We build industrial robots and sell them through line integrators, who fit out car-body shops.
They ask us for a floor-mounted six-axis spot welding robot, delivered complete with its welding gun, hoses and cables. We expect to make 400 a year.

1. It belongs to the 235 kg, 2.65 m class, with reach measured from the base's turning axis to the wrist centre. With its hoses and cables on, it must carry 220 kg at the tool face, gun included. The load's centre may lie up to 300 mm ahead of that face and 150 mm to the side. It works three shifts, with full load at any reach.
2. It must swing at least 150° each way about its base. The three main axes must reach 80°/s, and the three wrist axes 100°/s.
3. Complete, it may weigh 1,700 kg. Its base, connectors included, may cover 1,150 × 800 mm.
4. It must fit existing floor plates: eight M24 bolts on an 800 mm circle, 7.5° either side of each diagonal, and two 20 mm pins on an 830 mm circle.
5. The tool face follows ISO 9409-1, with a 160 mm bolt circle.
6. The gun squeezes with 4 kN and passes 10 kA for a tenth of the time, through 16 mm caps to ISO 5830. It opens at least 80 mm and reaches 350 mm in from a panel's edge. When shut, nothing within 100 mm of the tips may stand more than 170 mm above the sheet.
7. The plant gives 400 V three-phase for the drives, 500 V at 1,000 Hz for welding, and water at 4 bar through half-inch hoses. Cabinets stand elsewhere.
8. Everything lives in weld spatter. The gun's hoses and cables must be replaceable on site without opening any oil space.
9. When power fails every axis must hold, and each must be releasable by hand. Positions must survive 12 months without mains.
10. We have few qualified welders, and won't make dedicated press tools for these numbers.

# The design

**What 220 kg does to six joints**

I put the tool face 270 mm from the wrist centre. The load's centre then lies up to √(570² + 150²) = 589 mm from axes 4 and 5, and asks 220 × 9.81 × 0.589 = 1,270 Nm of each. The wrist's own overhung parts add about 55 Nm. Axis 6 sees only the side offset: 220 × 9.81 × 0.15 = 324 Nm.

With the forearm stretched out level, the load hangs up to 1.79 m from the elbow and asks 3,860 Nm. The wrist, about 125 kg at 1.06 m, adds 1,300 Nm. That makes some 5,200 Nm on axis 3. At the shoulder, with the arm right forward, the load alone asks 220 × 9.81 × 2.92 = 6,300 Nm, and the arm's own weight more than doubles that.

Axis 1 lifts no weight, but must start about 4,000 kg m² turning. Its 12,000 Nm peak gives 3 rad/s², so full speed takes about 0.6 s.

**Holding up the shoulder**

Without help, axis 2 needs a reducer and motor of about twice the size I can otherwise use. A counterweight 0.6 m behind the axis would have to weigh 7,600 / (9.81 × 0.6) = 1,290 kg, which breaks the mass limit. I choose a spring balancer behind the shoulder.

Three nested springs give 66 N/mm together. With the arm right forward they are compressed 565 mm and pull 37 kN, on a lever of 205 mm: 7,600 Nm. By estimate, at most 6,600 Nm is left for the drive. The price is shear of about 750 MPa in the spring wire, so the springs are peened and pre-set, and their life is to be tested.

**Motors and ratios**

Every axis has a bought 400 V servo motor with brake and resolver. Axes 1, 2, 3 and 6 use cycloidal reducers, whose own main bearings carry the next link.

- Axis 2: 35 Nm × 235, less losses, gives 6,900 Nm. At 90°/s the motor turns at 3,525 rpm, under its 3,600.
- Axis 3: the same motor at 211:1. The reducer limits it to 5,000 Nm, with 12,000 Nm at peak.
- Axes 4 and 5: 19 Nm through about 77:1 and 78:1 gives 1,380 Nm, against about 1,330.
- Axis 6: 7 Nm × 121, less losses, gives 700 Nm, against 324.

**A forearm that lets the lines through**

A solid reducer in line with axis 4 would be compact, but would block the middle, and hoses outside would wind round the arm. Instead, two spur stages turn a large wheel on the rear of a hollow tube. The narrowest passage is 74 mm, enough for a 48 mm bundle beside an 18 mm one. Two taper roller bearings carry the tube, and the front one sees about 16 kN.

Axis 5 has its motor crosswise in the wrist and three spur stages along one cheek. The other cheek stays free for cables. All these gears are 16MnCr5, hobbed, hardened and ground.

**Castings, plate and few welders**

Hollow welded links would need welders we lack. At 400 a year, sand castings suit: ductile iron for base, frame, lower arm, arm housing and tube. Cores keep walls near 12 mm in base and lower arm, which holds the mass down. Drafts are mostly 1.5°, and machined faces carry mostly 3 mm of stock. The wrist housing and its covers are A356 aluminium; iron would weigh 2.6 times as much and land on axis 3, which has nothing to spare.

Brackets are laser-cut steel, flat where possible and otherwise simply bent, so they need no press tools.

**A gun that fits the gap**

A C-shaped gun puts its cylinder straight over the tip. Ball nut, bearing and an 80 mm stroke come to 74 + 28 + 80 = 182 mm before any electrode, over the 170 mm allowed. A scissor gun moves the cylinder back over the pivot, well clear of the tips.

Tips stand 496 mm ahead of the pivot and the screw acts 263 mm above it, so 4 kN needs 4 × 496 / 263 = 7.5 kN. The motor's 8 Nm on a 5 mm lead gives about 9 kN after losses; I rate it at 8.5 kN. The nut's 55 mm stroke opens the tips about 100 mm.

Levers and arms are 6061-T6. A copper bar feeds the fixed arm and a braided shunt the moving one. Laminate pads and insulating bushes keep both poles off the frame. Water runs to each cap through a thin inner tube and returns round it.

**Lines from floor to tips**

All lines end at a plate on the back of the base. The arm's harness and the gun's lines rise through a 108 mm sleeve in axis 1. The gun's lines break at a coupling plate on the lower arm, so either half can be changed alone. They run through the dry middle of the tube and leave by a window in its side. Sheaths are polyurethane, against spatter.

The base has room for 1,055 mm of free harness. At ±170° that is 161° of twist per metre, which is hard on cables.

A battery keeps the six axes' turn counts: 7.2 Ah / 0.4 mA = 18,000 h. The gun's motor has no counter on the arm, so one of the same kind, with its own 7.2 Ah battery, is to stand in the cabinet.

Six buttons behind a key switch release the brakes singly. They have no supply of their own, and with only the mains behind them someone pinned in a power cut couldn't be freed. So a 24 V battery in the cabinet is to feed the key switch; its 7 Ah can hold one brake off for 7 / 0.7 = 10 h. A seventh button there, behind the same key, is to switch the gun's brake from its drive to this battery.

**Order of assembly and service**

Frame, reducer 1 and stop pin go onto the base together, then shoulder and lower arm. The balancer is built aside; two M16 jacking screws hold its springs while it is hung. The upper arm and wrist are also built aside and bolted on. Harness, boards and covers follow, with the lower half of the gun's lines going in before the base is closed. Then come oil, calibration, the gun and the upper half of its lines. Reducers are centred by spigots but not dowelled, so each robot must be calibrated.

**Check against the brief**

1. Reach: met, 2,650 mm. 220 kg: met by the torque of axis 6 as drawn, 700 Nm against 324. Axes 2, 4 and 5 have only about 4 % in hand on estimated weights, so they aren't proven until the weights are worked out from the drawn parts; life over three shifts is to be tested. **Missed on axis 3 for a continuous hold at full stretch**: about 5,200 Nm against 5,000. Moving through that pose is well inside the peak. A bare 235 kg load can be held there continuously only with its centre within about 400 mm of the wrist centre. Reducer 3 must give way to one of reducer 2's size, which gives 6,900 Nm with the same motor, in an elbow redrawn round its wider flange. Its extra 47 kg ask 47 × 9.81 × 1.135 = 520 Nm more of axis 2, which has 300 in hand, so the balancer's spring wire must be about 3 % thicker, for 1.03⁴ × 7,600 = 8,550 Nm at some 770 MPa; that balance has to be worked out again with the new castings' weight.
2. Swing: met, ±170°. Speeds: met, at least 90°/s on the main axes and 120°/s on the wrist's.
3. Mass: met, about 1,440 kg. Base: met, 1,011 × 720 mm.
4. Floor plates: met, with eight 28 mm holes on 800 mm, 7.5° either side of each diagonal, and two reamed 20 mm holes on 830 mm.
5. Tool face: met, with eleven M12 threads, a 12 mm dowel hole and a 100 mm recess.
6. Squeeze: met, 4.5 kN at the rated thrust. Opening: met, about 100 mm. Depth: met, 412 mm. Height: met, about 152 mm. Caps: met, 16 mm across on 12 mm tapers. Heating at 10 kA: to be tested.
7. Supplies: met, with 400 V motors, a 500 V, 1,000 Hz transformer and half-inch water couplings.
8. Replacing the lines: met, since both halves run in dry passages. Life in spatter: to be tested.
9. Release by hand: the six axes have their buttons, but release in a power cut, and any release of the gun, wait for the cabinet's battery and seventh button. The arm must be slung first, since a released axis lets its load drop. Position memory: met for the six axes, about 25 months; the gun's waits for its counter. Holding by the brakes: to be tested.
10. Welders and press tools: met, as links are cast, brackets cut and bent, and the balancer's dished cap can be spun.

Weak spots remain. At the ends of axes 1, 4 and 6 the gun's lines are twisted hard, up to 220 / 1.25 = 176° per metre, so they are a wearing part. Their makers must confirm that twist before release. Motor 6's leads take axis 5's 120° in 250 mm, or 480° per metre, and need more free length. The gun's lines also make axes 5 and 6 limit each other; which angles go together is still to be worked out. Resolvers sit on the motors and don't see gear play: 0.03 mm at axis 5's 110 mm wheel radius is 0.3 mm at the tips.

I haven't yet drawn the larger reducer 3, its elbow, the thicker springs and longer leads for motor 6 into the model below, nor the cabinet's counter, batteries and seventh button. All of them hold up release.

design.py (build123d, millimetres) builds the pieces and their assembly, and ends with product, the parts list, where each made piece names the folder of its shop programs. Its other words: bodies: what moves as one, the first standing still; joins: how the copies of a body hold; joints: a tree, each at 0 in the pose drawn; loops: pins that close a linkage; couples: gears, screws, belts and cables; springs: their two ends; order: each copy with the way it comes from, and how far; show: about six seconds of the product at work; stands: false if it is held, hung or bolted down; mounted: what a wall, door or bench holds; slings: cloth or cord fast to two bodies; yearly: how many are made in a year; spec: the ratings, loads, sizes and flows of such a product; drives: what moves each axis; tools: tool points with their payload; harnesses: wires and cables with their ends, holds and runs, cut to length; tolerances: datums, sizes and fits that matter, by piece. Part 1 of 6:

FILE: design.py
"""Six-axis spot welding robot, 235 kg / 2.65 m class, with its dress pack and an X-type servo gun."""

import math
from collections import defaultdict
from functools import cache
from typing import NamedTuple

from build123d import *


# ================================================================ main sizes

SHOULDER_X, SHOULDER_Z = 320, 780
LOWER_ARM_LENGTH = 1135
ELBOW_OFFSET = 200
FOREARM = 1182.5
FLANGE_X, TOOL_FACE_X = 200, 270  # from the wrist centre

# Each axis from its calibration mark: the angle at which it stands, and its range.
# The dress pack and the gun's manifold make axes 5 and 6 limit each other; here each has its whole range by itself
ANGLES = {1: 40, 2: -27, 3: 47, 4: -45, 5: 47, 6: 80}
RANGES = {1: (-170, 170), 2: (-65, 85), 3: (-180, 70), 4: (-300, 300), 5: (-120, 120), 6: (-220, 220)}

BALANCER_Y = -194
TRUNNION = (-349, 638)  # on the frame
EAR = (-205, -44)  # on the lower arm

STOCK = 3  # on the machined faces of castings
DRAFT = 1.5
LEAD_IN = 1
PLAY = 0.05  # off the shaft of a running or slip fit
PRESS = 0.03  # onto the shaft of a press fit
BEARING_PRESS = 0.025
SHRINK = 0.06  # onto a ground shaft whose wheel goes on warm
SEAT_PRESS = 0.04  # a bush, seal or plug is sold so much over its size; a bearing is not, and its seat is bored so much under
GASKET, GASKET_GAP, SHIM = 0.5, 0.4, 0.5  # each shim is picked to preload its bearings

PITCH = {3: 0.5, 4: 0.7, 5: 0.8, 6: 1, 8: 1.25, 10: 1.5, 12: 1.75, 14: 1.5, 16: 2, 20: 1.5, 24: 3}
CLEARANCE = {3: 3.2, 4: 4.5, 5: 5.5, 6: 6.6, 8: 9, 10: 11, 12: 13.5, 16: 17.5}
HEAD = {3: 5.5, 4: 7, 5: 8.5, 6: 10, 8: 13, 10: 16, 12: 18, 16: 24}  # ISO 4762
WASHER = {6: (6.4, 12, 1.6), 8: (8.4, 18, 2), 16: (17, 30, 3)}  # ISO 7089; that for M8 is a conical spring washer DIN 6796, pressed flat
SOCKET = {3: 2.5, 4: 3, 5: 4, 6: 5, 8: 6, 10: 8, 12: 10, 16: 14}

# Where each link lies. X runs forward along it and Y along its hinge; the wrist has its gears toward +Y.
BASE = Rot(0, 0, -ANGLES[1])
FRAME = Location()
LOWER_ARM = Pos(SHOULDER_X, 0, SHOULDER_Z) * Rot(0, ANGLES[2], 0)
HOUSING = LOWER_ARM * Pos(0, 0, LOWER_ARM_LENGTH) * Rot(0, ANGLES[3], 0)
TUBE = HOUSING * Pos(0, 0, ELBOW_OFFSET) * Rot(180 + ANGLES[4], 0, 0)
WRIST = TUBE * Pos(FOREARM, 0, 0)
TILT = WRIST * Rot(0, -ANGLES[5], 0)
GUN = TILT * Rot(ANGLES[6] - 180, 0, 0)

ROD_LINE = (LOWER_ARM * Pos(EAR[0], 0, EAR[1])).position - Vector(TRUNNION[0], 0, TRUNNION[1])
BALANCER = Pos(TRUNNION[0], BALANCER_Y, TRUNNION[1]) * Rot(0, math.degrees(math.atan2(ROD_LINE.X, ROD_LINE.Z)), 0)
ROD = BALANCER * Pos(0, 0, ROD_LINE.length)

# ================================================================ modelling tools


def span(d, *points):
    """Circles of diameter d at the points: the corners of a round boss, an oval or a rounded plate."""
    return [(x, y, d / 2) for x, y in points or [(0, 0)]]


def oblong(x0, x1, y0, y1, r):
    return span(2 * r, (x0 + r, y0 + r), (x1 - r, y0 + r), (x1 - r, y1 - r), (x0 + r, y1 - r))


def rounded(*corners):
    """The corner circles of an anticlockwise polygon whose corners are (x, y, radius)."""
    circles = []
    for before, (x, y, r), after in zip(corners[-1:] + corners, corners, corners[1:] + corners[:1]):
        a, b = (Vector(p[0] - x, p[1] - y).normalized() for p in (before, after))
        centre = Vector(x, y) + (a + b) * (r / abs(a.cross(b).Z))
        circles.append((centre.X, centre.Y, math.copysign(r, b.cross(a).Z)))
    return circles


def polar(r, angle, about=(0, 0)):
    return (about[0] + r * math.cos(math.radians(angle)), about[1] + r * math.sin(math.radians(angle)))


def ring(d, count, start=0, about=(0, 0)):
    return [polar(d / 2, start + 360 * k / count, about) for k in range(count)]


def grid(xs, ys):
    return [(x, y) for x in xs for y in ys]


def facing(way, x=0, y=0, z=0):
    """The plane through a point that looks along "+X", "-Y" and so on. Its own x is X, or Y if it looks along X."""
    normal = [float(way[0] + "1") * (way[1] == k) for k in "XYZ"]
    return Plane((x, y, z), x_dir=(0, 1, 0) if way[1] == "X" else (1, 0, 0), z_dir=normal)


def outline(circles, inset=0):
    """The face inside a taut line round the circles (x, y, radius), anticlockwise; a negative radius is a hollow corner."""
    if len(circles) == 1:
        x, y, r = circles[0]
        return Face(Wire.make_circle(r - inset, Plane((x, y, 0))))
    corners = [(Vector(x, y), r - inset) for x, y, r in circles]
    normals, edges = [], []
    for (a, ra), (b, rb) in zip(corners, corners[1:] + corners[:1]):
        normals.append(math.atan2((b - a).Y, (b - a).X) - math.acos((ra - rb) / (b - a).length))
    way = lambda angle: Vector(math.cos(angle), math.sin(angle))
    for (a, ra), (b, rb), start, end in zip(corners, corners[1:] + corners[:1], normals[-1:] + normals, normals):
        turn = (end - start) % math.tau - math.tau * (ra < 0)
        if ra:
            edges.append(Edge.make_three_point_arc(*(a + way(start + turn * k / 2) * ra for k in range(3))))
        edges.append(Edge.make_line(a + way(end) * ra, b + way(end) * rb))
    return Face(Wire(edges))


def rim(solid, plane, height):
    """The edges of a solid that lie at a height over the plane."""
    level = lambda edge: all(abs((edge @ t - plane.origin).dot(plane.z_dir) - height) < 1e-3 for t in (0, 0.3, 0.7))
    return [edge for edge in solid.edges() if level(edge)]


def mound(plane, *levels):
    """A cast form, lofted through levels (height, circles, inset, edge radius)."""
    solid = Solid.make_loft([plane.offset(h) * outline(circles, inset).outer_wire() for h, circles, inset, _ in levels], ruled=True)
    for h, _, _, radius in levels:
        if radius:
            solid = solid.fillet(radius, rim(solid, plane, h))
    return solid


def pad(plane, circles, low, high, r_low=0, r_high=0, draft=DRAFT):
    """A cast wall or boss with rounded edges, drafted away from the plane, which is the parting."""
    widest, slope = min(max(0, low), high), math.tan(math.radians(draft))
    levels = {widest: 0, low: r_low, high: r_high}
    return mound(plane, *((h, circles, abs(h - widest) * slope, levels[h]) for h in sorted(levels)))


def slab(plane, circles, low, high, inset=0):
    return Solid.extrude(plane.offset(low) * outline(circles, inset), plane.z_dir * (high - low))


def spun(plane, *corners):
    """A cast round about the plane's normal, from anticlockwise corners (radius, height, edge radius)."""
    return plane * Solid.revolve(Plane.XZ * outline(rounded(*corners)), 360, Axis.Z)


def stepped(outside, inside=(), lead=LEAD_IN):
    """The half section of a turned piece, from steps (diameter, from, to), with a lead-in on each outer corner."""
    bore = [(d / 2, z) for d, a, b in inside for z in (a, b)] or [(0, outside[0][1]), (0, outside[-1][2])]
    corners = [(d / 2, z) for d, a, b in outside for z in (a, b)] + bore[::-1]
    section = []
    for before, here, after in zip(corners[-1:] + corners, corners, corners[1:] + corners[:1]):
        a, b = Vector(before) - Vector(here), Vector(after) - Vector(here)
        size = min(lead, a.length / 2.5, b.length / 2.5) if here[0] and b.cross(a).Z > 0 else 0
        section += [tuple(Vector(here) + v.normalized() * size)[:2] for v in (a, b)] if size else [here]
    return section


def half_section(points, plane=Plane.XZ):
    with BuildSketch(plane) as section:
        with BuildLine():
            Polyline(*points, close=True)
        make_face()
    return section.sketch


class Seat(NamedTuple):
    """A milled round: its floor lies on the plane, and it is open for depth above. One that fits has a lead-in at that height."""
    at: Plane
    d: float
    depth: float
    fits: bool = False
    island: float = 0  # a journal that is left standing in it, and takes the lead-in


class Flat(NamedTuple):
    """A milled face or pocket: all inside the outline is taken away, for depth above the plane."""
    at: Plane
    circles: list
    depth: float


class Holes(NamedTuple):
    """Holes that enter at the plane. kind: drill, ream, spotface or tap; a blind tap's depth is its full thread."""
    at: Plane
    spots: list
    d: float
    depth: float
    kind: str = "drill"
    through: bool = False
    point: float = 140  # degrees; long and large drills have 118
    lead: float = 0  # the depth of a countersink at the mouth
    run_out: float = 3  # the pitches by which the drill passes a blind thread

    @property
    def drilled(self):
        return self.depth + (0 if self.through else {"tap": self.run_out * PITCH.get(self.d, 0), "ream": 2}.get(self.kind, 0))

    @property
    def pilot(self):
        return self.d - {"tap": PITCH.get(self.d, 0), "ream": 0.3}.get(self.kind, 0)


class Taper(NamedTuple):
    """A socket of 1:10 that enters at the plane, where it is d across."""
    at: Plane
    d: float
    depth: float

    def radius(self, depth):
        return (self.d - depth / 10) / 2


class Bolts(NamedTuple):
    """Socket screws across a joint face. The plane looks toward their heads, which bear at grip above it, or on a washer there."""
    at: Plane
    spots: list
    m: int
    length: int
    grip: float
    washers: bool = False

    @property
    def head(self):
        return self.grip + (WASHER[self.m][2] if self.washers else 0)

    def clear(self):
        return Holes(self.at.offset(self.grip), self.spots, CLEARANCE[self.m], self.grip, through=True)

    def sunk(self, depth):
        return Holes(self.at.offset(self.grip + depth), self.spots, HEAD[self.m] + 2, depth, "spotface")

    def tapped(self, through=0):
        return Holes(self.at, self.spots, self.m, through or self.length - self.head + 2 * PITCH[self.m], "tap", bool(through))

    def on(self, plane):
        return self._replace(at=plane)

    def moved(self, place):
        return self.on(Plane(place * self.at.location))

    def seen_from(self, place):
        return self.moved(place.inverse())

    def places(self, link):
        return [link * self.at.location * Pos(x, y, self.head) for x, y in self.spots]


def swept_round(*corners):
    return Solid.revolve(Face(Wire.make_polygon([(r, 0, z) for r, z in corners])), 360, Axis.Z)


def removed_by(cut):
    if isinstance(cut, Holes):
        r, tip = cut.d / 2, 0 if cut.through or cut.kind == "spotface" else cut.pilot / 2 * math.tan(math.radians(90 - (cut.point if cut.d < 20 else 118) / 2))
        floor = [(cut.pilot / 2, -cut.depth), (cut.pilot / 2, -cut.drilled)] if cut.drilled > cut.depth else []
        mouth = [(r + cut.lead, 0), (r, -cut.lead)] if cut.lead else [(r, 0)]
        hole = swept_round((0, 0), *mouth, (r, -cut.depth), *floor, (0, -cut.drilled - tip))
        return [hole.moved(cut.at.location * Pos(x, y)) for x, y in cut.spots]
    if isinstance(cut, Taper):
        return [cut.at * swept_round((0, 0), (cut.radius(0), 0), (cut.radius(cut.depth), -cut.depth), (0, -cut.depth))]
    if isinstance(cut, Flat):
        return [slab(cut.at, cut.circles, 0, cut.depth)]
    if cut.island and cut.fits:
        r = cut.island / 2
        return [cut.at * swept_round((r, 0), (cut.d / 2, 0), (cut.d / 2, cut.depth), (r - LEAD_IN, cut.depth), (r, cut.depth - LEAD_IN))]
    r, lead = cut.d / 2, [(cut.d / 2, cut.depth - LEAD_IN), (cut.d / 2 + LEAD_IN, cut.depth)]
    return [cut.at * swept_round((cut.island / 2, 0), (r, 0), *(lead if cut.fits else [(r, cut.depth)]), (cut.island / 2, cut.depth))]


def machine(cuts):
    """Takes the faces and seats, and then the holes, from the part that is being built."""
    for cut in cuts:
        if not isinstance(cut, Holes):
            add(removed_by(cut), mode=Mode.SUBTRACT)
    if holes := [hole for cut in cuts if isinstance(cut, Holes) for hole in removed_by(cut)]:
        add(holes, mode=Mode.SUBTRACT)


def bent(plane, path, thickness, low, high, inside=1.5):
    """A bent strip. The path is its underside, seen along the plane's normal; the inside radius is in thicknesses."""
    points, near, far = [Vector(p) for p in path], [], []
    ways = [(b - a).normalized() for a, b in zip(points, points[1:])]
    for point, a, b in zip(points, ways[:1] + ways, ways + ways[-1:]):
        turn, mitre = a.cross(b).Z, Vector(0, 0, 1).cross(a + b) * (thickness / (1 + a.dot(b)))
        radii = [thickness * (inside + 0.5 + side * math.copysign(0.5, turn)) * (abs(turn) > 1e-6) for side in (1, -1)]
        near.append((point.X, point.Y, radii[0]))
        far.append(((point + mitre).X, (point + mitre).Y, radii[1]))
    return slab(plane, rounded(*near, *far[::-1]), low, high)


class Gear(NamedTuple):
    module: float
    teeth: int
    shift: float = 0
    backlash: float = 0.015

    @property
    def tip(self):
        return self.module * (self.teeth + 2 + 2 * self.shift)

    @property
    def root(self):
        return self.tip - 4.5 * self.module


def tooth_gaps(gear, low, high):
    """What the hob takes from a blank: 20 degree involute teeth, the first one on +X."""
    pressure = math.radians(20)
    base = gear.module * gear.teeth / 2 * math.cos(pressure)
    involute = lambda angle: math.tan(angle) - angle
    half = lambda r: math.degrees((math.pi / 2 + 2 * gear.shift * math.tan(pressure) - gear.backlash / gear.module) / gear.teeth + involute(pressure) - involute(math.acos(min(base / r, 1))))
    root, top = gear.root / 2, gear.tip / 2 + 0.1
    foot, edges = max(root, base), []
    for k in range(gear.teeth):
        here, ahead = 360 * k / gear.teeth, 360 * (k + 1) / gear.teeth
        for side in (-1, 1):
            edges.append(Edge.make_three_point_arc(*(polar(r, here + side * half(r)) for r in (foot, 0.55 * foot + 0.45 * top, top))))
            if foot > root:
                edges.append(Edge.make_line(*(polar(r, here + side * half(foot)) for r in (root, foot))))
        edges += [Edge.make_line(polar(top, here - half(top)), polar(top, here + half(top))), Edge.make_line(polar(root, here + half(foot)), polar(root, ahead - half(foot)))]
    return Solid.extrude(Pos(0, 0, low) * Face(Wire.make_circle(top + 1), [Wire(edges)]), (0, 0, high - low))


def meshing(gear, centre, mate, mate_centre, mate_angle):
    """The angle at which a gear's teeth lie in the gaps of its mate."""
    line = math.degrees(math.atan2(centre[1] - mate_centre[1], centre[0] - mate_centre[0]))
    return (line + 180 + (180 + (line - mate_angle) * mate.teeth) / gear.teeth) % 360


def turned(section, cuts=(), grooves=()):
    """A turned piece along Z; grooves are (diameter, from, to)."""
    with BuildPart() as piece:
        revolve(half_section(section), Axis.Z)
        for d, low, high in grooves:
            revolve(half_section(stepped([(d + 10, low, high)], [(d, low, high)], 0)), Axis.Z, mode=Mode.SUBTRACT)
        machine(cuts)
    return piece.part


def casting(skin, rooms, cuts=()):
    with BuildPart() as piece:
        add(skin)
        for room in rooms:
            add(room, mode=Mode.SUBTRACT)
        machine(cuts)
    return piece.part


def plate(circles, thickness, cuts=()):
    with BuildPart() as piece:
        with BuildSketch():
            add(outline(circles))
        extrude(amount=thickness)
        machine(cuts)
    return piece.part


class Block(NamedTuple):
    """A piece milled from sawn bar: the bar's limits along X, Y and Z."""
    limits: tuple
    cuts: list = []

    @property
    def bar(self):
        x0, x1, y0, y1, z0, z1 = self.limits
        return Solid.make_box(x1 - x0, y1 - y0, z1 - z0, Plane((x0, y0, z0)))


def milled(block):
    with BuildPart() as piece:
        add(block.bar)
        machine(block.cuts)
    return piece.part


def counterbored(bolts, thickness):
    return [bolts.sunk(thickness - bolts.grip), bolts.clear()]


def flipped(points):
    """Points or circles as seen from the other side of their plane."""
    return [(x, -y, *rest) for x, y, *rest in reversed(points)]


# ================================================================ standard parts and bought units


@cache
def make_screw(m, length):
    with BuildPart() as screw:
        revolve(half_section(stepped([(m, -length, 0), (HEAD[m], 0, m)], lead=min(0.6, m / 10))), Axis.Z)
        with BuildSketch(Plane.XY.offset(m)):
            RegularPolygon(SOCKET[m] / 2, 6, major_radius=False)
        extrude(amount=-0.55 * m, mode=Mode.SUBTRACT)
    return screw.part


def make_nut(m, flats, height):
    with BuildPart() as nut:
        with BuildSketch():
            RegularPolygon(flats / 2, 6, major_radius=False)
            Circle(m / 2, mode=Mode.SUBTRACT)
        extrude(amount=height)
    return nut.part


def make_bush(bore, outside, length):
    return turned(stepped([(outside, 0, length)], [(bore, 0, length)], 0.4))


def make_washer(bore, outside, thickness):
    return turned(stepped([(outside, 0, thickness)], [(bore, 0, thickness)], 0))


def pressed(bore, outside, *rest):
    return bore, outside + SEAT_PRESS, *rest


def make_piston_nut():
    with BuildPart() as nut:
        add(make_nut(24, 36, 21.5))
        revolve(half_section([(12, 21.5), (16.9, 21.5), (16.9, 26.2), (14.4, 28.7), (12, 28.7)]), Axis.Z)
    return nut.part


def make_slotted_nut(m, outside, height):
    with BuildPart() as nut:
        add(make_bush(m, outside, height))
        with PolarLocations(outside / 2, 4):
            Box(0.55 * height, 0.65 * height, 2 * height, mode=Mode.SUBTRACT)
    return nut.part


def make_flanged_bush(bore, outside, length, flange, thickness):
    return turned(stepped([(outside, -length, 0), (flange, 0, thickness)], [(bore, -length, thickness)], 0.3))


DOWEL_D, DOWEL_LENGTH = 8, 20
DIAMOND_SHANK, DIAMOND_HEAD, DIAMOND_LAND = DOWEL_D + 0.02, DOWEL_D - PLAY, 1.6
TOOL_DOWEL_SIZE, BRACKET_DOWEL_SIZE, SPRING_PIN = (12, 28), (16, 36), (8, 60)


def make_dowel(d=DOWEL_D, length=DOWEL_LENGTH):
    return turned(stepped([(d, 0, length)], lead=d / 10))


def make_diamond_pin():
    """The second dowel of a pair. Its head is relieved along X, the line to the round one, and its two lands set the turn"""
    half, slope = DOWEL_LENGTH / 2, math.tan(math.radians(30))
    tip = math.sqrt(DIAMOND_HEAD**2 - DIAMOND_LAND**2) / 2 + DIAMOND_LAND / 2 / slope
    with BuildPart() as pin:
        add(turned(stepped([(DIAMOND_SHANK, 0, half), (DIAMOND_HEAD, half, DOWEL_LENGTH)], lead=DOWEL_D / 10)))
        with BuildSketch(Plane.XY.offset(half)):
            Circle(DOWEL_D)
            Polygon((tip * slope, 0), (0, tip), (-tip * slope, 0), (0, -tip), mode=Mode.SUBTRACT)
        extrude(amount=half, mode=Mode.SUBTRACT)
    return pin.part


def make_spring_pin():
    d, length = SPRING_PIN
    with BuildPart() as pin:
        add(make_bush(*pressed(d - 3, d, length)))
        Box(d, 1, length, align=(Align.MIN, Align.CENTER, Align.MIN), mode=Mode.SUBTRACT)
    return pin.part


def make_key(width, height, length):
    return plate(span(width, (0, (width - length) / 2), (0, (length - width) / 2)), height)


def make_o_ring(bore, cord=3):
    with BuildPart() as seal:
        Torus((bore + cord) / 2, cord / 2)
    return seal.part


def grooved_spigot(d, length):
    """The steps of a spigot under z = 0, whose groove squeezes a cord of 3 by a sixth."""
    return [(d - PLAY, -length, -7), (d - 5, -7, -3), (d - PLAY, -3, 0)]


SEALS = {"Axis 1 seal": (120, 150, 12), "Tube front seal": (160, 200, 15), "Tube rear seal": (100, 120, 12), "Tilt seal": (100, 120, 8)}


def make_shaft_seal(shaft, bore, width):
    r, top = shaft / 2, (bore + SEAT_PRESS) / 2
    return turned([(r + 2, 0), (top - 0.6, 0), (top, 1), (top, width), (top - 2.5, width), (top - 2.5, 2.5), (r + 4, 2.5), (r + 4, width - 0.5), (r + 2, width - 0.5), (r, 0.7 * width)])


def make_oil_plug():
    """DIN 908 M20 x 1.5."""
    with BuildPart() as plug:
        revolve(half_section(stepped([(20, -14, 0), (25, 0, 4)], lead=0.6)), Axis.Z)
        with BuildSketch(Plane.XY.offset(4)):
            RegularPolygon(5, 6, major_radius=False)
        extrude(amount=-7.5, mode=Mode.SUBTRACT)
    return plug.part


def oil_ports(plane, spots, wall, sunk=STOCK + 1):
    return [Holes(plane.offset(sunk), spots, 30, sunk, "spotface"), Holes(plane, spots, 20, wall, "tap", True)]


def gauge_hole(way, *at, **more):
    """One of a pair on neighbouring links. A gauge with two pins enters both only when the axis between them stands at zero"""
    return Holes(facing(way, *at, **more), [(0, 0)], DOWEL_D, 11, "ream")


def at_holes(link, holes, lift=0):
    return [link * holes.at.location * Pos(x, y, lift) for x, y in holes.spots]


class Bearing(NamedTuple):
    """The outer ring's back lies on z = 0. The rolling parts are drawn as one band on the inner ring"""
    name: str
    bore: float
    outside: float
    width: float
    grams: float
    slope: float = 0.25

    def seat(self, aluminium=False):
        """In aluminium it is twice as tight, to hold when the wrist is warm."""
        return self.outside - SEAT_PRESS * (1 + aluminium)

    @property
    def rib(self):
        return 0.4 * self.bore + 0.1 * self.outside + 1

    def race(self, z):
        return 0.33 * self.outside + 0.17 * self.bore + self.slope * (z - 0.2 * self.width)


# The bearings have catalogue sizes that suit their shafts
GEAR_BEARING = Bearing("taper roller bearing 32005, 25 x 47 x 15", 25, 47, 15, 115)
TUBE_FRONT_BEARING = Bearing("taper roller bearing 32928, 140 x 190 x 32", 140, 190, 32, 2550)
TUBE_REAR_BEARING = Bearing("taper roller bearing 32924, 120 x 165 x 29", 120, 165, 29, 1800)
TILT_BEARING = Bearing("angular contact ball bearing 71920, 100 x 140 x 20", 100, 140, 20, 800)
SEALED_TILT_BEARING = TILT_BEARING._replace(name="sealed angular contact ball bearing 71920-2RS, greased for life, 100 x 140 x 20")  # on the cable side, where there is no oil
EAR_BEARING = Bearing("sealed spherical roller bearing BS2-2208, 40 x 80 x 28", 40, 80, 28, 570, 0)


def make_outer_ring(size):
    r, top = size.outside / 2, size.width * (0.8 if "taper" in size.name else 1)
    seals = [(top - 0.5, top - 1.5, size.rib + 1 + PLAY), (1.2, 0.4, size.rib + PLAY)] * ("sealed" in size.name)
    lips = [corner for a, b, lip in seals for corner in ((size.race(a), a), (lip, a), (lip, b), (size.race(b), b))]
    return turned([(size.race(0), 0), (r - 0.8, 0), (r, 0.8), (r, top), (size.race(top), top), *lips])


def make_inner_ring(size):
    r, rib, w = size.bore / 2, size.rib, size.width
    return turned([(r + 0.8, 0), (rib, 0), (rib, 1.5), (size.race(1.5) - PLAY, 1.5), (size.race(w - 2) - PLAY, w - 2), (rib + 1, w - 2), (rib + 1, w), (r + 0.8, w), (r, w - 0.8), (r, 0.8)])


class Motor(NamedTuple):
    """A housed servo motor. Its flange lies on z = 0, and a pinion's shank is pressed into its shaft from -Z."""
    name: str
    flange: float
    length: float
    spigot: float
    holes: float
    m: int
    shank: float
    kilograms: float
    sockets: tuple  # the mouths of the power and the signal socket
    plugs: tuple = (23, 17)  # and their threads

    def bolts(self, plane):
        return Bolts(plane, grid(*[(-self.holes, self.holes)] * 2), self.m, 35 if self.m > 10 else 30, MOTOR_PLATE)

    def threads(self, plane):
        """They are cut with a bottoming tap in a short hole, as there is oil behind the wall"""
        return self.bolts(plane).tapped()._replace(run_out=1.5)

    def seat(self, plane):
        return Seat(plane.offset(-MOTOR_SPIGOT - 1), self.spigot, MOTOR_SPIGOT + 1, True)

    @property
    def rooms(self):
        """Rotor, brake and resolver, each (diameter, from, to)"""
        return [tuple(round(v) for v in (d * self.flange, a * self.length, b * self.length)) for d, a, b in ((0.52, 0.12, 0.6), (0.64, 0.66, 0.8), (0.36, 0.84, 0.92))]


MOTOR_PLATE, MOTOR_SPIGOT, MOTOR_NOSE, SHANK_LENGTH = 16, 9, 12, 35
# Each winding reaches its axis's top speed on 400 V. The torque is that at standstill; the power is what it gives without a pause at speed.
LARGE_MOTOR = Motor("AC servo motor 400 V 5.5 kW 3600 rpm, 105 V/1000 rpm, 35 Nm at 20 A, with 24 V brake, resolver and thermistor", 170, 300, 130, 67, 12, 24, 28, tuple(facing("-X", -94, y, 268) for y in (18, -28)), (40, 17))
MEDIUM_MOTOR = Motor("AC servo motor 400 V 3 kW 2300 rpm, 160 V/1000 rpm, 19 Nm at 7.2 A, with 24 V brake, resolver and thermistor", 136, 220, 100, 53, 10, 22, 14, tuple(facing("+Z", 0, y, 232) for y in (20, -20)))
SMALL_MOTOR = Motor("AC servo motor 400 V 2 kW 4000 rpm, 92 V/1000 rpm, 7 Nm at 4.6 A, with 24 V brake, resolver, thermistor and flying leads", 104, 205, 80, 41, 8, 14, 7.5, tuple(facing("-Y", x, -58, 100) for x in (6, -6)))
GUN_MOTOR = Motor("AC servo motor 400 V 2 kW 2800 rpm, 127 V/1000 rpm, 8 Nm at 3.8 A, with 24 V brake and resolver", 120, 255, 80, 48, 8, 14, 9.5, (facing("-Z", -74, 12, 185), facing("-Z", -74, -28, 185)), (23, 23))


def make_motor_stator(motor):
    half, length = motor.flange / 2 - 4, motor.length
    side = round(2 * motor.holes - (HEAD[motor.m] / 2 + 3) * math.sqrt(2) - half)
    octagon = rounded(*((x, y, 6) for x, y in [(half, -side), (half, side), (side, half), (-side, half), (-half, side), (-half, -side), (-side, -half), (side, -half)]))
    with BuildPart() as stator:
        with BuildSketch():
            RectangleRounded(motor.flange, motor.flange, 14)
        extrude(amount=MOTOR_PLATE)
        for low, high, inset in ((MOTOR_PLATE, 0.2 * length, 0), (0.2 * length, 0.62 * length, 2), (0.62 * length, 0.79 * length, 0), (0.79 * length, 0.8 * length, 2), (0.8 * length, length, 0)):
            add(slab(Plane.XY, octagon, low, high, inset))
        chamfer(stator.edges().group_by(Axis.Z)[-1], 3)
        revolve(half_section(stepped(grooved_spigot(motor.spigot, MOTOR_SPIGOT), lead=0.3)), Axis.Z)
        for mouth, thread in zip(motor.sockets, motor.plugs):
            add(slab(mouth, span(thread + 7), -20, 0))
        if motor is MEDIUM_MOTOR:  # the raised pad on its side, with a square recess
            flank = facing("+Y", y=motor.flange / 2, z=0.42 * length)
            add(pad(flank, oblong(-side + 4, side - 4, -44, 44, 3), -7, 0, 0, 1, 0))
            add(slab(flank, oblong(-8, 8, -30, -10, 1), -2, 0), mode=Mode.SUBTRACT)
        if motor is GUN_MOTOR:  # its terminal box
            add(slab(facing("-X"), oblong(-48, 32, -240, -199, 12), half - 15, half + 38))
        add([slab(Plane.XY, span(d), low, high) for d, low, high in [*motor.rooms, (motor.shank + 14, -MOTOR_SPIGOT, motor.rooms[2][2])]], mode=Mode.SUBTRACT)
        machine([motor.bolts(Plane.XY).clear()])
    return stator.part


def make_motor_rotor(motor, shaft_end=()):
    (d, low, high), shaft = motor.rooms[0], motor.shank + 14 - 2 * PLAY
    section = stepped([*shaft_end, (shaft, -MOTOR_NOSE, low + 0.1), (d - 1.5, low + 0.1, high - 0.1), (shaft, high - 0.1, motor.rooms[2][2] - 1)])
    return turned(section, [] if shaft_end else [Seat(facing("-Z", z=SHANK_LENGTH + 2 - MOTOR_NOSE), motor.shank, SHANK_LENGTH + 2, True)])


def make_motor_brake(motor):
    d, low, high = motor.rooms[1]
    return turned(stepped([(d, low, high - 14), (d - 8, high - 14, high - 6), (d - 1, high - 6, high)], [(motor.shank + 14.5, low, high)]))


def make_motor_resolver(motor):
    d, low, high = motor.rooms[2]
    return turned(stepped([(d, low, high)], [(motor.shank + 14.5, low, high)]))


class Reducer(NamedTuple):
    """A two-stage cycloidal reducer with its own main bearings. The case is bolted down on z = 0, and the output looks toward +Z."""
    name: str
    ratio: float
    flange: float
    body: float
    output: float
    spigot: float
    height: float
    sun: float
    case_bolts: Bolts
    output_bolts: Bolts
    kilograms: float
    bore: float = 0
    motor: Motor = None  # one that is bolted to the reducer itself
    drains: tuple = ()  # oil ways through its output

    @property
    def disc_room(self):
        top = self.height - 2.4 * self.output_bolts.m
        return top - round(0.14 * self.output), top

    @property
    def cranks(self):
        return 0.48 * self.output + self.sun / 2

    @property
    def back(self):
        return -self.spigot + (MOTOR_PLATE + 2) * bool(self.motor) + 1

    def on_case(self, plane):
        return self.case_bolts.on(plane)

    def on_output(self, plane):
        return self.output_bolts.on(plane.offset(self.height))


ELBOW_CLUSTERS = [polar(r, middle + step * pitch) for middle in (30, 150, 270) for r, pitch, steps in ((124, 10.5, (-1.5, -0.5, 0.5, 1.5)), (103, 12.5, (-1, 0, 1))) for step in steps]
REDUCER_1 = Reducer("hollow cycloidal reducer 4900 Nm, 42:1, with centre gear", 42, 440, 370, 320, 20, 120, 150, Bolts(Plane.XY, ring(405, 16, 11.25), 12, 45, 25), Bolts(Plane.XY, ring(270, 12, 15), 16, 55, 30), 85, bore=120.2, drains=(polar(100, 150),))
REDUCER_2 = Reducer("cycloidal reducer 7000 Nm, 235:1", 235, 425, 365, 336, 50, 95, 36, Bolts(Plane.XY, ring(397, 24, 7.5), 12, 50, 30), Bolts(Plane.XY, ring(296, 20), 16, 50, 25), 102)
REDUCER_3 = Reducer("cycloidal reducer 5000 Nm, 211:1", 211, 352, 300, 280, 35, 85, 36, Bolts(Plane.XY, ring(327, 20, 9), 12, 45, 27), Bolts(Plane.XY, ELBOW_CLUSTERS, 12, 45, 25), 55)
REDUCER_6 = Reducer("cycloidal reducer 780 Nm, 121:1, with motor flange", 121, 224, 180, 160, 35, 65, 22, Bolts(Plane.XY, ring(204, 16, 11.25), 8, 30, 16), Bolts(Plane.XY, ring(124, 12, 15), 10, 35, 20), 13, motor=SMALL_MOTOR)


def motor_threads(unit):
    return unit.motor.bolts(facing("-Z", z=-unit.spigot)).tapped(MOTOR_PLATE + 2)


def make_reducer_case(unit):
    (low, high), top, lip = unit.disc_room, unit.height - 10, unit.case_bolts.grip
    spigot = [(unit.body - PLAY, -unit.spigot, 0)] if unit.motor else grooved_spigot(unit.body, unit.spigot)
    outside = [*spigot, (unit.flange, 0, lip), (unit.body, lip, top)]
    inside = [(unit.output + PLAY, unit.back - 1, low + PLAY), (unit.output - 16, low + PLAY, high - PLAY), (unit.output + PLAY, high - PLAY, top)]
    cuts = [unit.case_bolts.clear()]
    if unit.bore:  # its flange is fluted between the screws
        cuts.append(Holes(Plane.XY.offset(lip), ring(unit.flange + 12, len(unit.case_bolts.spots)), 26, lip, through=True))
    if unit.motor:
        inside.insert(0, (unit.motor.spigot, -unit.spigot, unit.back - 1))
        cuts.append(motor_threads(unit))
    return turned(stepped(outside, inside, 0.4), cuts)


def reducer_pins(unit, low, high, extra=0):
    """The three cranks and the three posts that pass through the discs."""
    d = min(0.17 * unit.output, 0.4 * (unit.output - 16 - unit.sun) * 0.9)
    return [slab(Plane.XY, span(d * (1, 0.8)[k % 2] + extra, spot), low, high) for k, spot in enumerate(ring(unit.cranks, 6))]


def output_threads(unit):
    bolts = unit.on_output(Plane.XY)
    return bolts.tapped(bolts.length - bolts.grip + 5)


def make_reducer_output(unit):
    low, high = unit.disc_room
    with BuildPart() as carrier:
        revolve(half_section(stepped([(unit.output - PLAY, unit.back + 14, low)], [(unit.sun + 2 * PLAY, unit.back + 14, low)])), Axis.Z)
        revolve(half_section(stepped([(unit.output - PLAY, high, unit.height)], [(unit.bore, high, unit.height)] * bool(unit.bore))), Axis.Z)
        add(reducer_pins(unit, low, high))
        add([slab(Plane.XY, span(unit.cranks - unit.sun - 0.6, spot), unit.back, unit.back + 14) for spot in ring(unit.cranks, 3)])
        machine([output_threads(unit), Holes(Plane.XY.offset(unit.height), unit.drains, 12, unit.height - high, through=True)])
    return carrier.part


def make_reducer_disc(unit):
    """The 39 lobes and their ring pins are left plain"""
    low, high = unit.disc_room
    with BuildPart() as disc:
        revolve(half_section(stepped([(unit.output - 16.5, 0, (high - low - 1) / 2)], [(unit.sun + 4, 0, (high - low - 1) / 2)])), Axis.Z)
        add(reducer_pins(unit, 0, high - low, PLAY), mode=Mode.SUBTRACT)
    return disc.part


def make_input_gear(unit, motor, gap):
    """In the motor's coordinates; gap lies between the motor's flange and the reducer's."""
    return turned(stepped([(unit.sun, -gap - unit.back - 13, -MOTOR_NOSE), (motor.shank + PRESS, -MOTOR_NOSE, SHANK_LENGTH - MOTOR_NOSE)], lead=0.5))


class Pinion(NamedTuple):
    """Teeth cut on a shaft, whose steps are (diameter, from, to). They may run out into a neck, which blends into the shaft as the hob rises."""
    gear: Gear
    steps: list
    key_at: float = None
    neck_at: float = None

    @property
    def face(self):
        _, low, high = max(self.steps)
        return low, self.neck_at or high

    @property
    def necks(self):
        """Each (diameter, place, radius toward the teeth, radius toward the shaft)."""
        return [(math.floor(2 * self.gear.root) / 2, self.neck_at, 2, 30)] if self.neck_at else []

    @property
    def section(self):
        return stepped(self.steps, lead=0.5)

    @property
    def key_floor(self):
        return facing("+X", x=round(next(d for d, a, b in self.steps if a < self.key_at < b)) / 2 - 4, z=self.key_at)

    @property
    def cuts(self):
        return [key_seat(self.key_floor, *GEAR_KEY)] if self.key_at else []


class Wheel(NamedTuple):
    gear: Gear
    outside: list
    inside: list
    keyway: tuple = ()  # width, and reach from the axis
    cuts: tuple = ()

    @property
    def face(self):
        return max(self.outside)[1:]

    @property
    def section(self):
        return stepped(self.outside, self.inside, 0.5)


GEAR_KEY = (8, 7, 22)  # DIN 6885 A


def key_seat(floor, width, height, length):
    return Flat(floor, span(width, (0, (width - length) / 2), (0, (length - width) / 2)), height)


def pinion_shaft(size):
    with BuildPart() as pinion:
        revolve(half_section(size.section), Axis.Z)
        for d, z, small, large in size.necks:
            with BuildSketch(Plane.XZ):
                with BuildLine():
                    corner, blend = CenterArc((d / 2 + small, z), small, 180, 90), CenterArc((d / 2 + large, z), large, 180, -90)
                    Polyline(corner @ 1, (d / 2 + large, z - small), blend @ 1)
                make_face()
            revolve(axis=Axis.Z, mode=Mode.SUBTRACT)
        add(tooth_gaps(size.gear, *size.face), mode=Mode.SUBTRACT, clean=False)
        machine(size.cuts)
    return pinion.part


def gear_wheel(size):
    with BuildPart() as wheel:
        revolve(half_section(size.section), Axis.Z)
        if size.keyway:
            with BuildSketch(Plane.XY.offset(size.inside[0][1])):
                Rectangle(size.keyway[1], size.keyway[0], align=(Align.MIN, Align.CENTER))
            extrude(amount=size.inside[-1][2] - size.inside[0][1], mode=Mode.SUBTRACT)
        machine(size.cuts)
        add(tooth_gaps(size.gear, *size.face), mode=Mode.SUBTRACT, clean=False)
    return wheel.part


class Clamp(NamedTuple):
    """A hinged clamp that stands on z = 0 and holds a bundle along Y."""
    name: str
    bore: float
    wall: float
    width: float
    m: int
    grams: float

    @property
    def height(self):
        return self.bore / 2 + self.wall + 1

    def bolts(self, plane, into=6):
        reach = self.height + HEAD[self.m] / 2 + 2
        return Bolts(plane, [(-reach, 0), (reach, 0)], self.m, CLAMP_FOOT + into, CLAMP_FOOT)


CLAMP_FOOT, INTO_ALUMINIUM = 10, 10
CONDUIT_CLAMP = Clamp("hinged conduit clamp NW 54 with latch and band", 72, 17, 44, 6, 270)
HOSE_CLAMP = Clamp("lined bundle clamp 48", 48, 7.5, 32, 6, 110)
TRUNK_CLAMP = Clamp("lined bundle clamp 32", 32.5, 7, 26, 6, 65)
HARNESS_CLAMP = Clamp("lined bundle clamp 28", 27.5, 7, 26, 6, 60)
CABLE_CLAMP = Clamp("lined bundle clamp 18", 18, 6, 20, 6, 35)


def make_clamp(size):
    outer, bolts = size.bore / 2 + size.wall, size.bolts(Plane.XY)
    with BuildPart() as clamp:
        with BuildSketch():
            RectangleRounded(2 * bolts.spots[1][0] + HEAD[size.m] + 4, size.width, 4)
        extrude(amount=CLAMP_FOOT)
        if size is CONDUIT_CLAMP:
            add([slab(CONDUIT_AXIS, span(d), -size.width / 2, end) for d, end in ((2 * outer, CONDUIT_COLLAR), (CONDUIT_NECK, size.width / 2))])
            add(make_conduit_band(), mode=Mode.SUBTRACT)  # its slot through the foot
        else:
            with BuildSketch(Plane.XZ):
                with Locations((0, size.height)):
                    Circle(outer)
                    with Locations(Rot(0, 0, -35) * Pos(0, outer)):
                        RectangleRounded(0.6 * outer, size.wall, 2)
            extrude(amount=size.width / 2, both=True)
        machine([Seat(facing("+Y", y=-size.width / 2, z=size.height), size.bore, size.width), bolts.clear()])
    return clamp.part


CONDUIT_COLLAR, CONDUIT_NECK, CONDUIT_BAND = 2, 92, (5, 18)  # along Y: the collar ends, and a steel band lies round the neck beyond it
CONDUIT_AXIS = facing("+Y", z=CONDUIT_CLAMP.height)


def make_conduit_latch():
    outer = CONDUIT_CLAMP.bore / 2 + CONDUIT_CLAMP.wall
    top = Plane(Pos(0, -10, CONDUIT_CLAMP.height) * Rot(0, 35, 0) * Pos(0, 0, outer + 8))
    with BuildPart() as latch:
        add(pad(top, oblong(-19, 19, -9, 9, 3), -14, 0, 0, 2, 0))
        add(slab(top, oblong(-3, 3, -5, 5, 1), -4, 0), mode=Mode.SUBTRACT)
        add(slab(CONDUIT_AXIS, span(2 * outer), -30, 30), mode=Mode.SUBTRACT)
    return latch.part


def make_conduit_band():
    return CONDUIT_AXIS * turned(stepped([(CONDUIT_NECK + 2, *CONDUIT_BAND)], [(CONDUIT_NECK, *CONDUIT_BAND)], 0))


def turned_on(plane, x, y, angle=0):
    """A plane moved to a point of itself, and turned about its normal."""
    return Plane(plane.location * Pos(x, y) * Rot(0, 0, angle))


class Bulkhead(NamedTuple):
    """A coupling whose collar lies on z = 0 and whose thread passes down through a plate."""
    name: str
    thread: float
    flats: float
    ends: tuple
    bore: float
    grams: float
    coupling: float = 0  # the thread for a plug's ring, at each end


HOSE_COUPLING = Bulkhead("self-sealing brass bulkhead hose coupling 1/2 inch, M20x1.5", 20, 27, (-34, 48), 12, 160)
SIGNAL_SOCKET = Bulkhead("M23 signal feed-through, M25x1.5", 25, 30, (-30, 24), 0, 120, 23)
SERVO_SOCKET = SIGNAL_SOCKET._replace(name="M23 power feed-through 630 V, M25x1.5")
HOSE_NIPPLE = Bulkhead("self-sealing brass hose nipple, M14x1.5", 14, 19, (-10, 30), 9, 35)
DRAIN_UNION = Bulkhead("brass bulkhead hose union 3/8 inch, M20x1.5, with a port for a screw plug", 20, 27, (-34, 22), 9, 120)
POWER_SOCKET = Bulkhead("welding supply feed-through 600 V 100 A, 2 + PE for 25 mm2, shell bonded to PE, M40x1.5", 40, 46, (-34, 28), 0, 380, 40)


def make_bulkhead(size):
    low, high = size.ends
    nose = low + 14 * (0 < size.coupling < size.thread)
    steps = [(size.coupling, low, nose), (size.thread, nose, 0), (size.coupling or size.flats - 4, 0, high)]
    with BuildPart() as body:
        revolve(half_section(stepped([(size.thread, low, high)] if size.coupling == size.thread else [step for step in steps if step[1] < step[2]], [(size.bore, low, high)] * bool(size.bore))), Axis.Z)
        with BuildSketch(Plane.XY, *[Plane.XY.offset(high - 18)] * bool(size.bore)):
            RegularPolygon(size.flats / 2, 6, major_radius=False)
            Circle((size.coupling or size.thread) / 2, mode=Mode.SUBTRACT)
        extrude(amount=10)
        if size.bore:  # the web that carries its valve
            add(slab(Plane.XY, span(1.5, (-size.bore / 2, 0), (size.bore / 2, 0)), low + 1.5, high - 1.5))
    return body.part


# ================================================================ base and axis 1

REDUCER_1_AT = facing("-Z", z=300)
BASE_BOLTS = REDUCER_1.on_output(REDUCER_1_AT)
BASE_DECK = BASE_BOLTS.at.origin.Z
BASE_UNDERSIDE, BASE_RIM = BASE_DECK - BASE_BOLTS.grip, 268
BASE_SECTION = [(0, -STOCK, 0), (326, -STOCK, 0), (322, 128, 25), (248, 176, 14), (245, BASE_RIM, 4), (0, BASE_RIM, 0)]
BASE_HOLLOW = [(0, -20, 0), (298, -20, 0), (298, 18, 4), (313, 34, 8), (310, 119, 15), (248, BASE_UNDERSIDE + 10, 10), (175, BASE_UNDERSIDE + 10, 8), (160, BASE_UNDERSIDE - STOCK, 5), (0, BASE_UNDERSIDE - STOCK, 0)]
BASE_WELL = [(0, 100, 0), (57, 100, 0), (57, BASE_DECK + STOCK, 0), (157, BASE_DECK + STOCK, 0), (157, BASE_DECK + 8, 0), (175, BASE_DECK + 8, 3), (185, BASE_DECK - 2, 5), (231, BASE_DECK - 2, 10), (231, 320, 0), (0, 320, 0)]
FLOOR_CIRCLE, FOOT_HEIGHT, FOOT_ROUND = 800, 42, 43  # eight M24 floor bolts
FLOOR_HOLES = [spot for start in (37.5, 52.5) for spot in ring(FLOOR_CIRCLE, 4, start)]
STOP_RIBS, STOP_RIB_TOP, STOP_RADIUS = [side * angle for angle in range(30, 136, 15) for side in (1, -1)], 200, 296
BOX_END, BOX_TOP, BOX_HALF, BASE_WINDOW_TOP = -600, 200, 190, 130  # the connector box at the back

CALIBRATION_AT = facing("+X", x=258, z=240)
BASE_DRAIN = Holes(facing("-Z", z=BASE_UNDERSIDE), REDUCER_1.drains, 20, BASE_BOLTS.grip, "tap", True)
# From an elbow there, a hose falls all the way to a plugged union in the lowest corner of the connector plate
DRAIN_ELBOW_PLACE, DRAIN_ELBOW_MOUTH = turned_on(BASE_DRAIN.at, *BASE_DRAIN.spots[0], 60).location, facing("+Y", y=56, z=28)
DRAIN_PORT = Holes(Plane.XY.offset(DRAIN_UNION.ends[1]), [(0, 0)], 20, 17, "tap", True)

SLEEVE_D, SLEEVE_FLANGE = 120, 8  # it lines the cables' way through axis 1
SLEEVE_BOLTS = Bolts(facing("-Z", z=BASE_UNDERSIDE), ring(146, 4, 45), 6, 20, SLEEVE_FLANGE, True)
SLEEVE_PLACE = Pos(0, 0, BASE_UNDERSIDE)
SLEEVE_SECTION = stepped([(164, -SLEEVE_FLANGE, 0), (SLEEVE_D - PLAY, 0, 235)], [(108, -SLEEVE_FLANGE, 235)], 2)
SLEEVE_GROOVES = [(SLEEVE_D - 5, 46, 50)]
SLEEVE_CUTS = [SLEEVE_BOLTS.seen_from(SLEEVE_PLACE).clear()]

COVER_SHEET = 3
BASE_COVER_AT = facing("+Z", z=BOX_TOP)
BASE_COVER_BOLTS = Bolts(BASE_COVER_AT, grid((-575, -460, -345), (-174, 174)), 6, 12, COVER_SHEET)
CONNECTOR_PLATE_AT = facing("-X", x=BOX_END, z=100)
CONNECTOR_PLATE_BOLTS = Bolts(CONNECTOR_PLATE_AT, grid((-160, 0, 160), (-78, 78)), 6, 12, COVER_SHEET)
BASE_OUTLETS = {HOSE_COUPLING: grid((-125, -85), (-40, 0)), DRAIN_UNION: [(-125, 40)], SERVO_SOCKET: [(-45, -40)], SIGNAL_SOCKET: [(-45, 0), (-45, 40), (58, 0)], POWER_SOCKET: [(6, 0)]}
MOTOR_SOCKET_X, MOTOR_SOCKET_WINDOW = 112, oblong(-17.5, 17.5, -41, 41, 3)
MOTOR_SOCKET_BOLTS = Bolts(facing("+Z", MOTOR_SOCKET_X, 0, COVER_SHEET), grid((-16, 16), (-51.5, 51.5)), 4, 12, 4)
# A back nut and a serrated washer lock the earth stud in a bare spot of the plate, and a second nut holds the tags. A strap goes on to the casting
EARTH_STUD = Bolts(Plane.XY, [(62, -48)], 8, 25, COVER_SHEET)
EARTH_NUT, EARTH_WASHER, EARTH_TAG = (8, 13, 6.8), (8.4, 15, 0.8), 1
EARTH_BOLT = Bolts(facing("+Z", -450, 142, 150), [(0, 0)], 8, 16, EARTH_TAG, True)
BASE_DRESS_CLAMP_AT, BASE_HARNESS_CLAMP_AT = (turned_on(facing("-Z", z=BASE_WINDOW_TOP), -325, y, 90) for y in (48, -60))

BASE_CUTS = [
    Flat(facing("-Z"), oblong(-620, 380, -380, 380, 20), STOCK),
    Seat(facing("-Z", z=BASE_UNDERSIDE), 340, STOCK),
    Seat(facing("-Z", z=BASE_DECK + STOCK + 1), SLEEVE_D, BASE_DECK + STOCK + 1 - BASE_UNDERSIDE, True),
    BASE_BOLTS.clear(),
    SLEEVE_BOLTS.tapped(),
    BASE_DRAIN,
    Holes(EARTH_BOLT.at.offset(STOCK), EARTH_BOLT.spots, 36, STOCK, "spotface"),
    EARTH_BOLT.tapped(20),
    HOSE_CLAMP.bolts(BASE_DRESS_CLAMP_AT).tapped(),
    TRUNK_CLAMP.bolts(BASE_HARNESS_CLAMP_AT).tapped(),
    Seat(facing("+Z", z=BASE_DECK + 5), 380, STOCK),
    Holes(facing("+Z", z=BASE_DECK), ring(416, 2, 90), 10, 22, through=True),  # they drain the well round the reducer
    Seat(facing("+Z", z=BASE_DECK), REDUCER_1.output, 5, True),
    Holes(facing("+Z", z=FOOT_HEIGHT + STOCK), FLOOR_HOLES, 48, STOCK, "spotface"),
    Holes(facing("+Z", z=FOOT_HEIGHT), FLOOR_HOLES, 28, FOOT_HEIGHT, through=True),
    Holes(facing("+Z", z=FOOT_HEIGHT + STOCK), ring(FLOOR_CIRCLE + 30, 2, 45), 20, FOOT_HEIGHT + STOCK, "ream", True),
    Holes(facing("+Z", z=STOP_RIB_TOP), [polar(STOP_RADIUS, angle) for angle in STOP_RIBS], 12, 20, "tap"),
    Flat(BASE_COVER_AT, oblong(-660, -326, -210, 210, 12), STOCK),
    BASE_COVER_BOLTS.tapped(),
    Flat(CONNECTOR_PLATE_AT, oblong(-220, 220, -130, 130, 12), STOCK),
    CONNECTOR_PLATE_BOLTS.tapped(),
    Holes(CALIBRATION_AT, [(0, 0)], 20, 28, "ream", True),
]

@cache
def base_skin():
    floor = facing("+Z", z=-STOCK)
    foot = [(230, -120, 30), (*polar(FLOOR_CIRCLE / 2, -7.5), FOOT_ROUND), (*polar(FLOOR_CIRCLE / 2, 7.5), FOOT_ROUND), (230, 120, 30)]
    haunch = mound(floor, (20, oblong(250, 374, -105, 105, 45), 0, 0), (122, oblong(250, 345, -85, 85, 45), 0, 14))
    with BuildPart() as skin:
        add(spun(Plane.XY, *BASE_SECTION))
        with Locations(*(Rot(0, 0, 45 + 90 * k) for k in range(4))):
            add(pad(floor, foot, 0, FOOT_HEIGHT + 2 * STOCK, 0, 6))
            add(haunch)
        with Locations(*(Rot(0, 0, angle) for angle in STOP_RIBS)):
            add(pad(floor, oblong(230, 318, -17, 17, 9), 100, STOP_RIB_TOP + STOCK, 0, 3))
        add(pad(floor, oblong(BOX_END - 9, -200, -BOX_HALF - 5, BOX_HALF + 5, 24), 0, BOX_TOP + 2 * STOCK))
        split(bisect_by=CONNECTOR_PLATE_AT.offset(STOCK), keep=Keep.BOTTOM)
        add(pad(floor, oblong(-318, -235, -30, 30, 10), 150, 258, 0, 5))  # fixed stop
        add(spun(facing("+X", z=240), (0, 235, 0), (24, 235, 0), (22, 258, 3), (0, 258, 0)))
    return skin.part


@cache
def base_rooms():
    with BuildPart() as room:
        add(spun(Plane.XY, *BASE_HOLLOW))
        add(spun(Plane.XY, *BASE_WELL))
        add(pad(Plane.XY, oblong(BOX_END + 18, -340, -BOX_HALF + 10, BOX_HALF - 10, 20), -20, BOX_TOP - 20, 0, 8, 0))
        add([pad(Plane.XY, span(36, (-360, y), (-312, y)), -20, BOX_TOP - 22, 0, 8, 0) for y in (-160, 160)])  # they core out the heavy corners of the box
        add(slab(Plane.XY, oblong(BOX_END + 30, -355, -BOX_HALF + 28, BOX_HALF - 28, 20), 0, BOX_TOP + 20))
        add(slab(facing("+X"), oblong(-130, 130, -40, BASE_WINDOW_TOP, 30), -360, -240))
        add(slab(CONNECTOR_PLATE_AT, oblong(-152, 152, -64, 64, 12), -30, 20))
        add(slab(EARTH_BOLT.at, span(30, (0, 0), (0, 50)), -20, -1), mode=Mode.SUBTRACT)
        add(slab(EARTH_BOLT.at, span(30), -1, STOCK), mode=Mode.SUBTRACT)
    return [room.part]


def make_base():
    return casting(base_skin(), base_rooms(), BASE_CUTS)


def make_drain_elbow():
    return hose_elbow(DRAIN_UNION, 14, DRAIN_ELBOW_MOUTH)


def make_drain_union():
    low, high = DRAIN_UNION.ends
    with BuildPart() as union:
        add(make_nut(DRAIN_UNION.bore, DRAIN_UNION.flats, high))
        revolve(half_section(stepped([(DRAIN_UNION.thread, low, 0)], [(DRAIN_UNION.bore - 1, low, 0)], 0)), Axis.Z)
        machine([DRAIN_PORT])
    return union.part


def make_cable_sleeve():
    return turned(SLEEVE_SECTION, SLEEVE_CUTS, SLEEVE_GROOVES)


def make_base_cover():
    return plate(oblong(-644, -330, -BOX_HALF, BOX_HALF, 14), COVER_SHEET, [BASE_COVER_BOLTS.on(Plane.XY).clear()])


def outlet_holes(plane, outlets, thickness):
    return [Holes(plane, spots, size.thread + 0.5, thickness, through=True) for size, spots in outlets.items()]


def make_earth_stud():
    return make_screw(EARTH_STUD.m, EARTH_STUD.length)


def make_motor_socket():
    """The bulkhead housing, size 16 B, of the plug that brings the six motors' power and the brakes' supply."""
    with BuildPart() as housing:
        add(slab(Plane.XY, oblong(-21.5, 21.5, -56.5, 56.5, 4), 0, MOTOR_SOCKET_BOLTS.grip))
        add(slab(Plane.XY, oblong(-21.5, 21.5, -46.5, 46.5, 4), 0, 29))
        machine([Flat(Plane.XY.offset(20), MOTOR_SOCKET_WINDOW, 9), MOTOR_SOCKET_BOLTS.on(Plane.XY).clear()])
    return housing.part


def make_connector_plate():
    holes = [CONNECTOR_PLATE_BOLTS.on(Plane.XY).clear(), EARTH_STUD.clear(), Holes(*MOTOR_SOCKET_BOLTS[:2], CLEARANCE[MOTOR_SOCKET_BOLTS.m], COVER_SHEET, through=True)]
    window = Flat(facing("+Z", MOTOR_SOCKET_X), MOTOR_SOCKET_WINDOW, COVER_SHEET)
    return plate(oblong(-172, 172, -90, 90, 8), COVER_SHEET, [*holes, window, *outlet_holes(Plane.XY.offset(COVER_SHEET), BASE_OUTLETS, COVER_SHEET)])


def make_calibration_cap():
    tether = span(22, (18, 0), (50, 0))
    with BuildPart() as cap:
        add(slab(Plane.XY, tether, 3, 6))
        add(slab(Plane.XY, tether, 3, 6, 4), mode=Mode.SUBTRACT)
        revolve(half_section(stepped([(20 + SEAT_PRESS, -14, 0), (38, 0, 9), (26, 9, 14)], lead=2)), Axis.Z)
    return cap.part


# ================================================================ frame

SHOULDER = (SHOULDER_X, SHOULDER_Z)
FRAME_DECK = 386
CENTRE_GEAR, AXIS_1_GEAR = Gear(3, 83, backlash=0.06), Gear(3, 17, backlash=0.06)
MOTOR_1_SPOT = polar(CENTRE_GEAR.module * (CENTRE_GEAR.teeth + AXIS_1_GEAR.teeth) / 2, 120)
MOTOR_1_TURN, SLEEVE_SEAL_TOP = 300, 364
MOTOR_1_AT = turned_on(facing("+Z", z=FRAME_DECK), *MOTOR_1_SPOT, MOTOR_1_TURN)
AXIS_1_PINION = Pinion(AXIS_1_GEAR, [(AXIS_1_GEAR.tip, -64, -38), (36, -38, -MOTOR_NOSE), (LARGE_MOTOR.shank + PRESS, -MOTOR_NOSE, SHANK_LENGTH - MOTOR_NOSE)])

RING_FACE = facing("-Y", SHOULDER_X, 0, SHOULDER_Z)
RING_RADIUS, RING_BACK, STOP_RING = 254, 62, 234
REDUCER_2_AT = RING_FACE.offset(-5)
MOTOR_2_AT = facing("+Y", SHOULDER_X, 120, SHOULDER_Z)
EXTRA_STOP_HOLES = Holes(RING_FACE, [polar(STOP_RING, angle) for angle in range(-30, 61, 15)], 16, 24, "tap")
FRAME_WALL = [(300, 440, 70), (*SHOULDER, RING_RADIUS), (-40, 560, -125), (100, 380, 30)]
TURNTABLE = [(REDUCER_1_AT.origin.Z - STOCK, [(0, 0, 247), (40, 0, 209)], 0, 0), (335, [(0, 0, 249), (150, 0, 160)], 0, 0), (420, [(0, 0, 262), (245, 0, 178)], 0, 0), (540, [(0, 0, 270), (310, 0, 186)], 0, 0)]
TURNTABLE_SIDE = [(-400, 250, 0), (560, 250, 0), (560, 507, 0), (215, 507, 120), (40, FRAME_DECK + STOCK, 120), (-400, FRAME_DECK + STOCK, 0)]
CRADLE_SIDE = [(-255, 305, 25), (-160, 305, 25), (-215, 522, 20), (-345, 522, 20), (-322, 420, 60)]
CRADLE_FRONT = [(-140, 290, 120), (-7, 290, 0), (-7, 540, 0), (-52, 540, 0), (-52, 400, 70), (-240, 400, 90), (-336, 455, 30), (-336, 540, 0), (-381, 540, 0), (-381, 425, 10)]
CRADLE_HALF = 184  # from the balancer's middle to each bracket
BRACKET_PLATE = 25
BRACKET_SPOTS = [(-295, 450), (-225, 450), (-312, 497), (-242, 497)]
BRACKET_DOWELS = [(-260, 450), (-277, 497), (-303.5, 473.5), (-233.5, 473.5)]  # they take the balancer's pull off the screws
CONDUIT_SHEET, CRADLE_SHEET = 6, 10
OUTER_BRACKET_BOLTS = Bolts(facing("-Y", y=BALANCER_Y - CRADLE_HALF), BRACKET_SPOTS, 16, 60, BRACKET_PLATE + CRADLE_SHEET, True)
INNER_BRACKET_BOLTS = Bolts(facing("+Y", y=BALANCER_Y + CRADLE_HALF), flipped(BRACKET_SPOTS), 16, 50, BRACKET_PLATE, True)
CRADLE_DOWELS = [Holes(bolts.at, spots, BRACKET_DOWEL_SIZE[0], BRACKET_DOWEL_SIZE[1] / 2 + 0.5, "ream", point=118) for bolts, spots in ((INNER_BRACKET_BOLTS, flipped(BRACKET_DOWELS)), (OUTER_BRACKET_BOLTS, BRACKET_DOWELS))]

BOARD_BOX = (205, 505)  # its middle, on the left of the frame
BOARD_BOX_AT = facing("+Y", BOARD_BOX[0], 262, BOARD_BOX[1])
BOARD_COVER_AT, BOARD_FLOOR, BOARD_WINDOW = BOARD_BOX_AT.offset(GASKET_GAP), BOARD_BOX_AT.offset(-178), oblong(-122, 122, -92, 92, 20)
BOARD_COVER_BOLTS = Bolts(BOARD_COVER_AT, grid((-122, 0, 122), (-102, 102)), 6, 12, COVER_SHEET)
BOARD, BOARD_CORNER, BOARD_HOLES = (140, 80, 1.6), 3, grid((-65, 65), (-35, 35))
BOARD_BOLTS = Bolts(BOARD_FLOOR, BOARD_HOLES, 3, 6, BOARD[2])
BATTERY_BOLTS = Bolts(turned_on(BOARD_FLOOR.offset(-12), 0, 68), [(-42, 0), (42, 0)], 6, 12, 3)
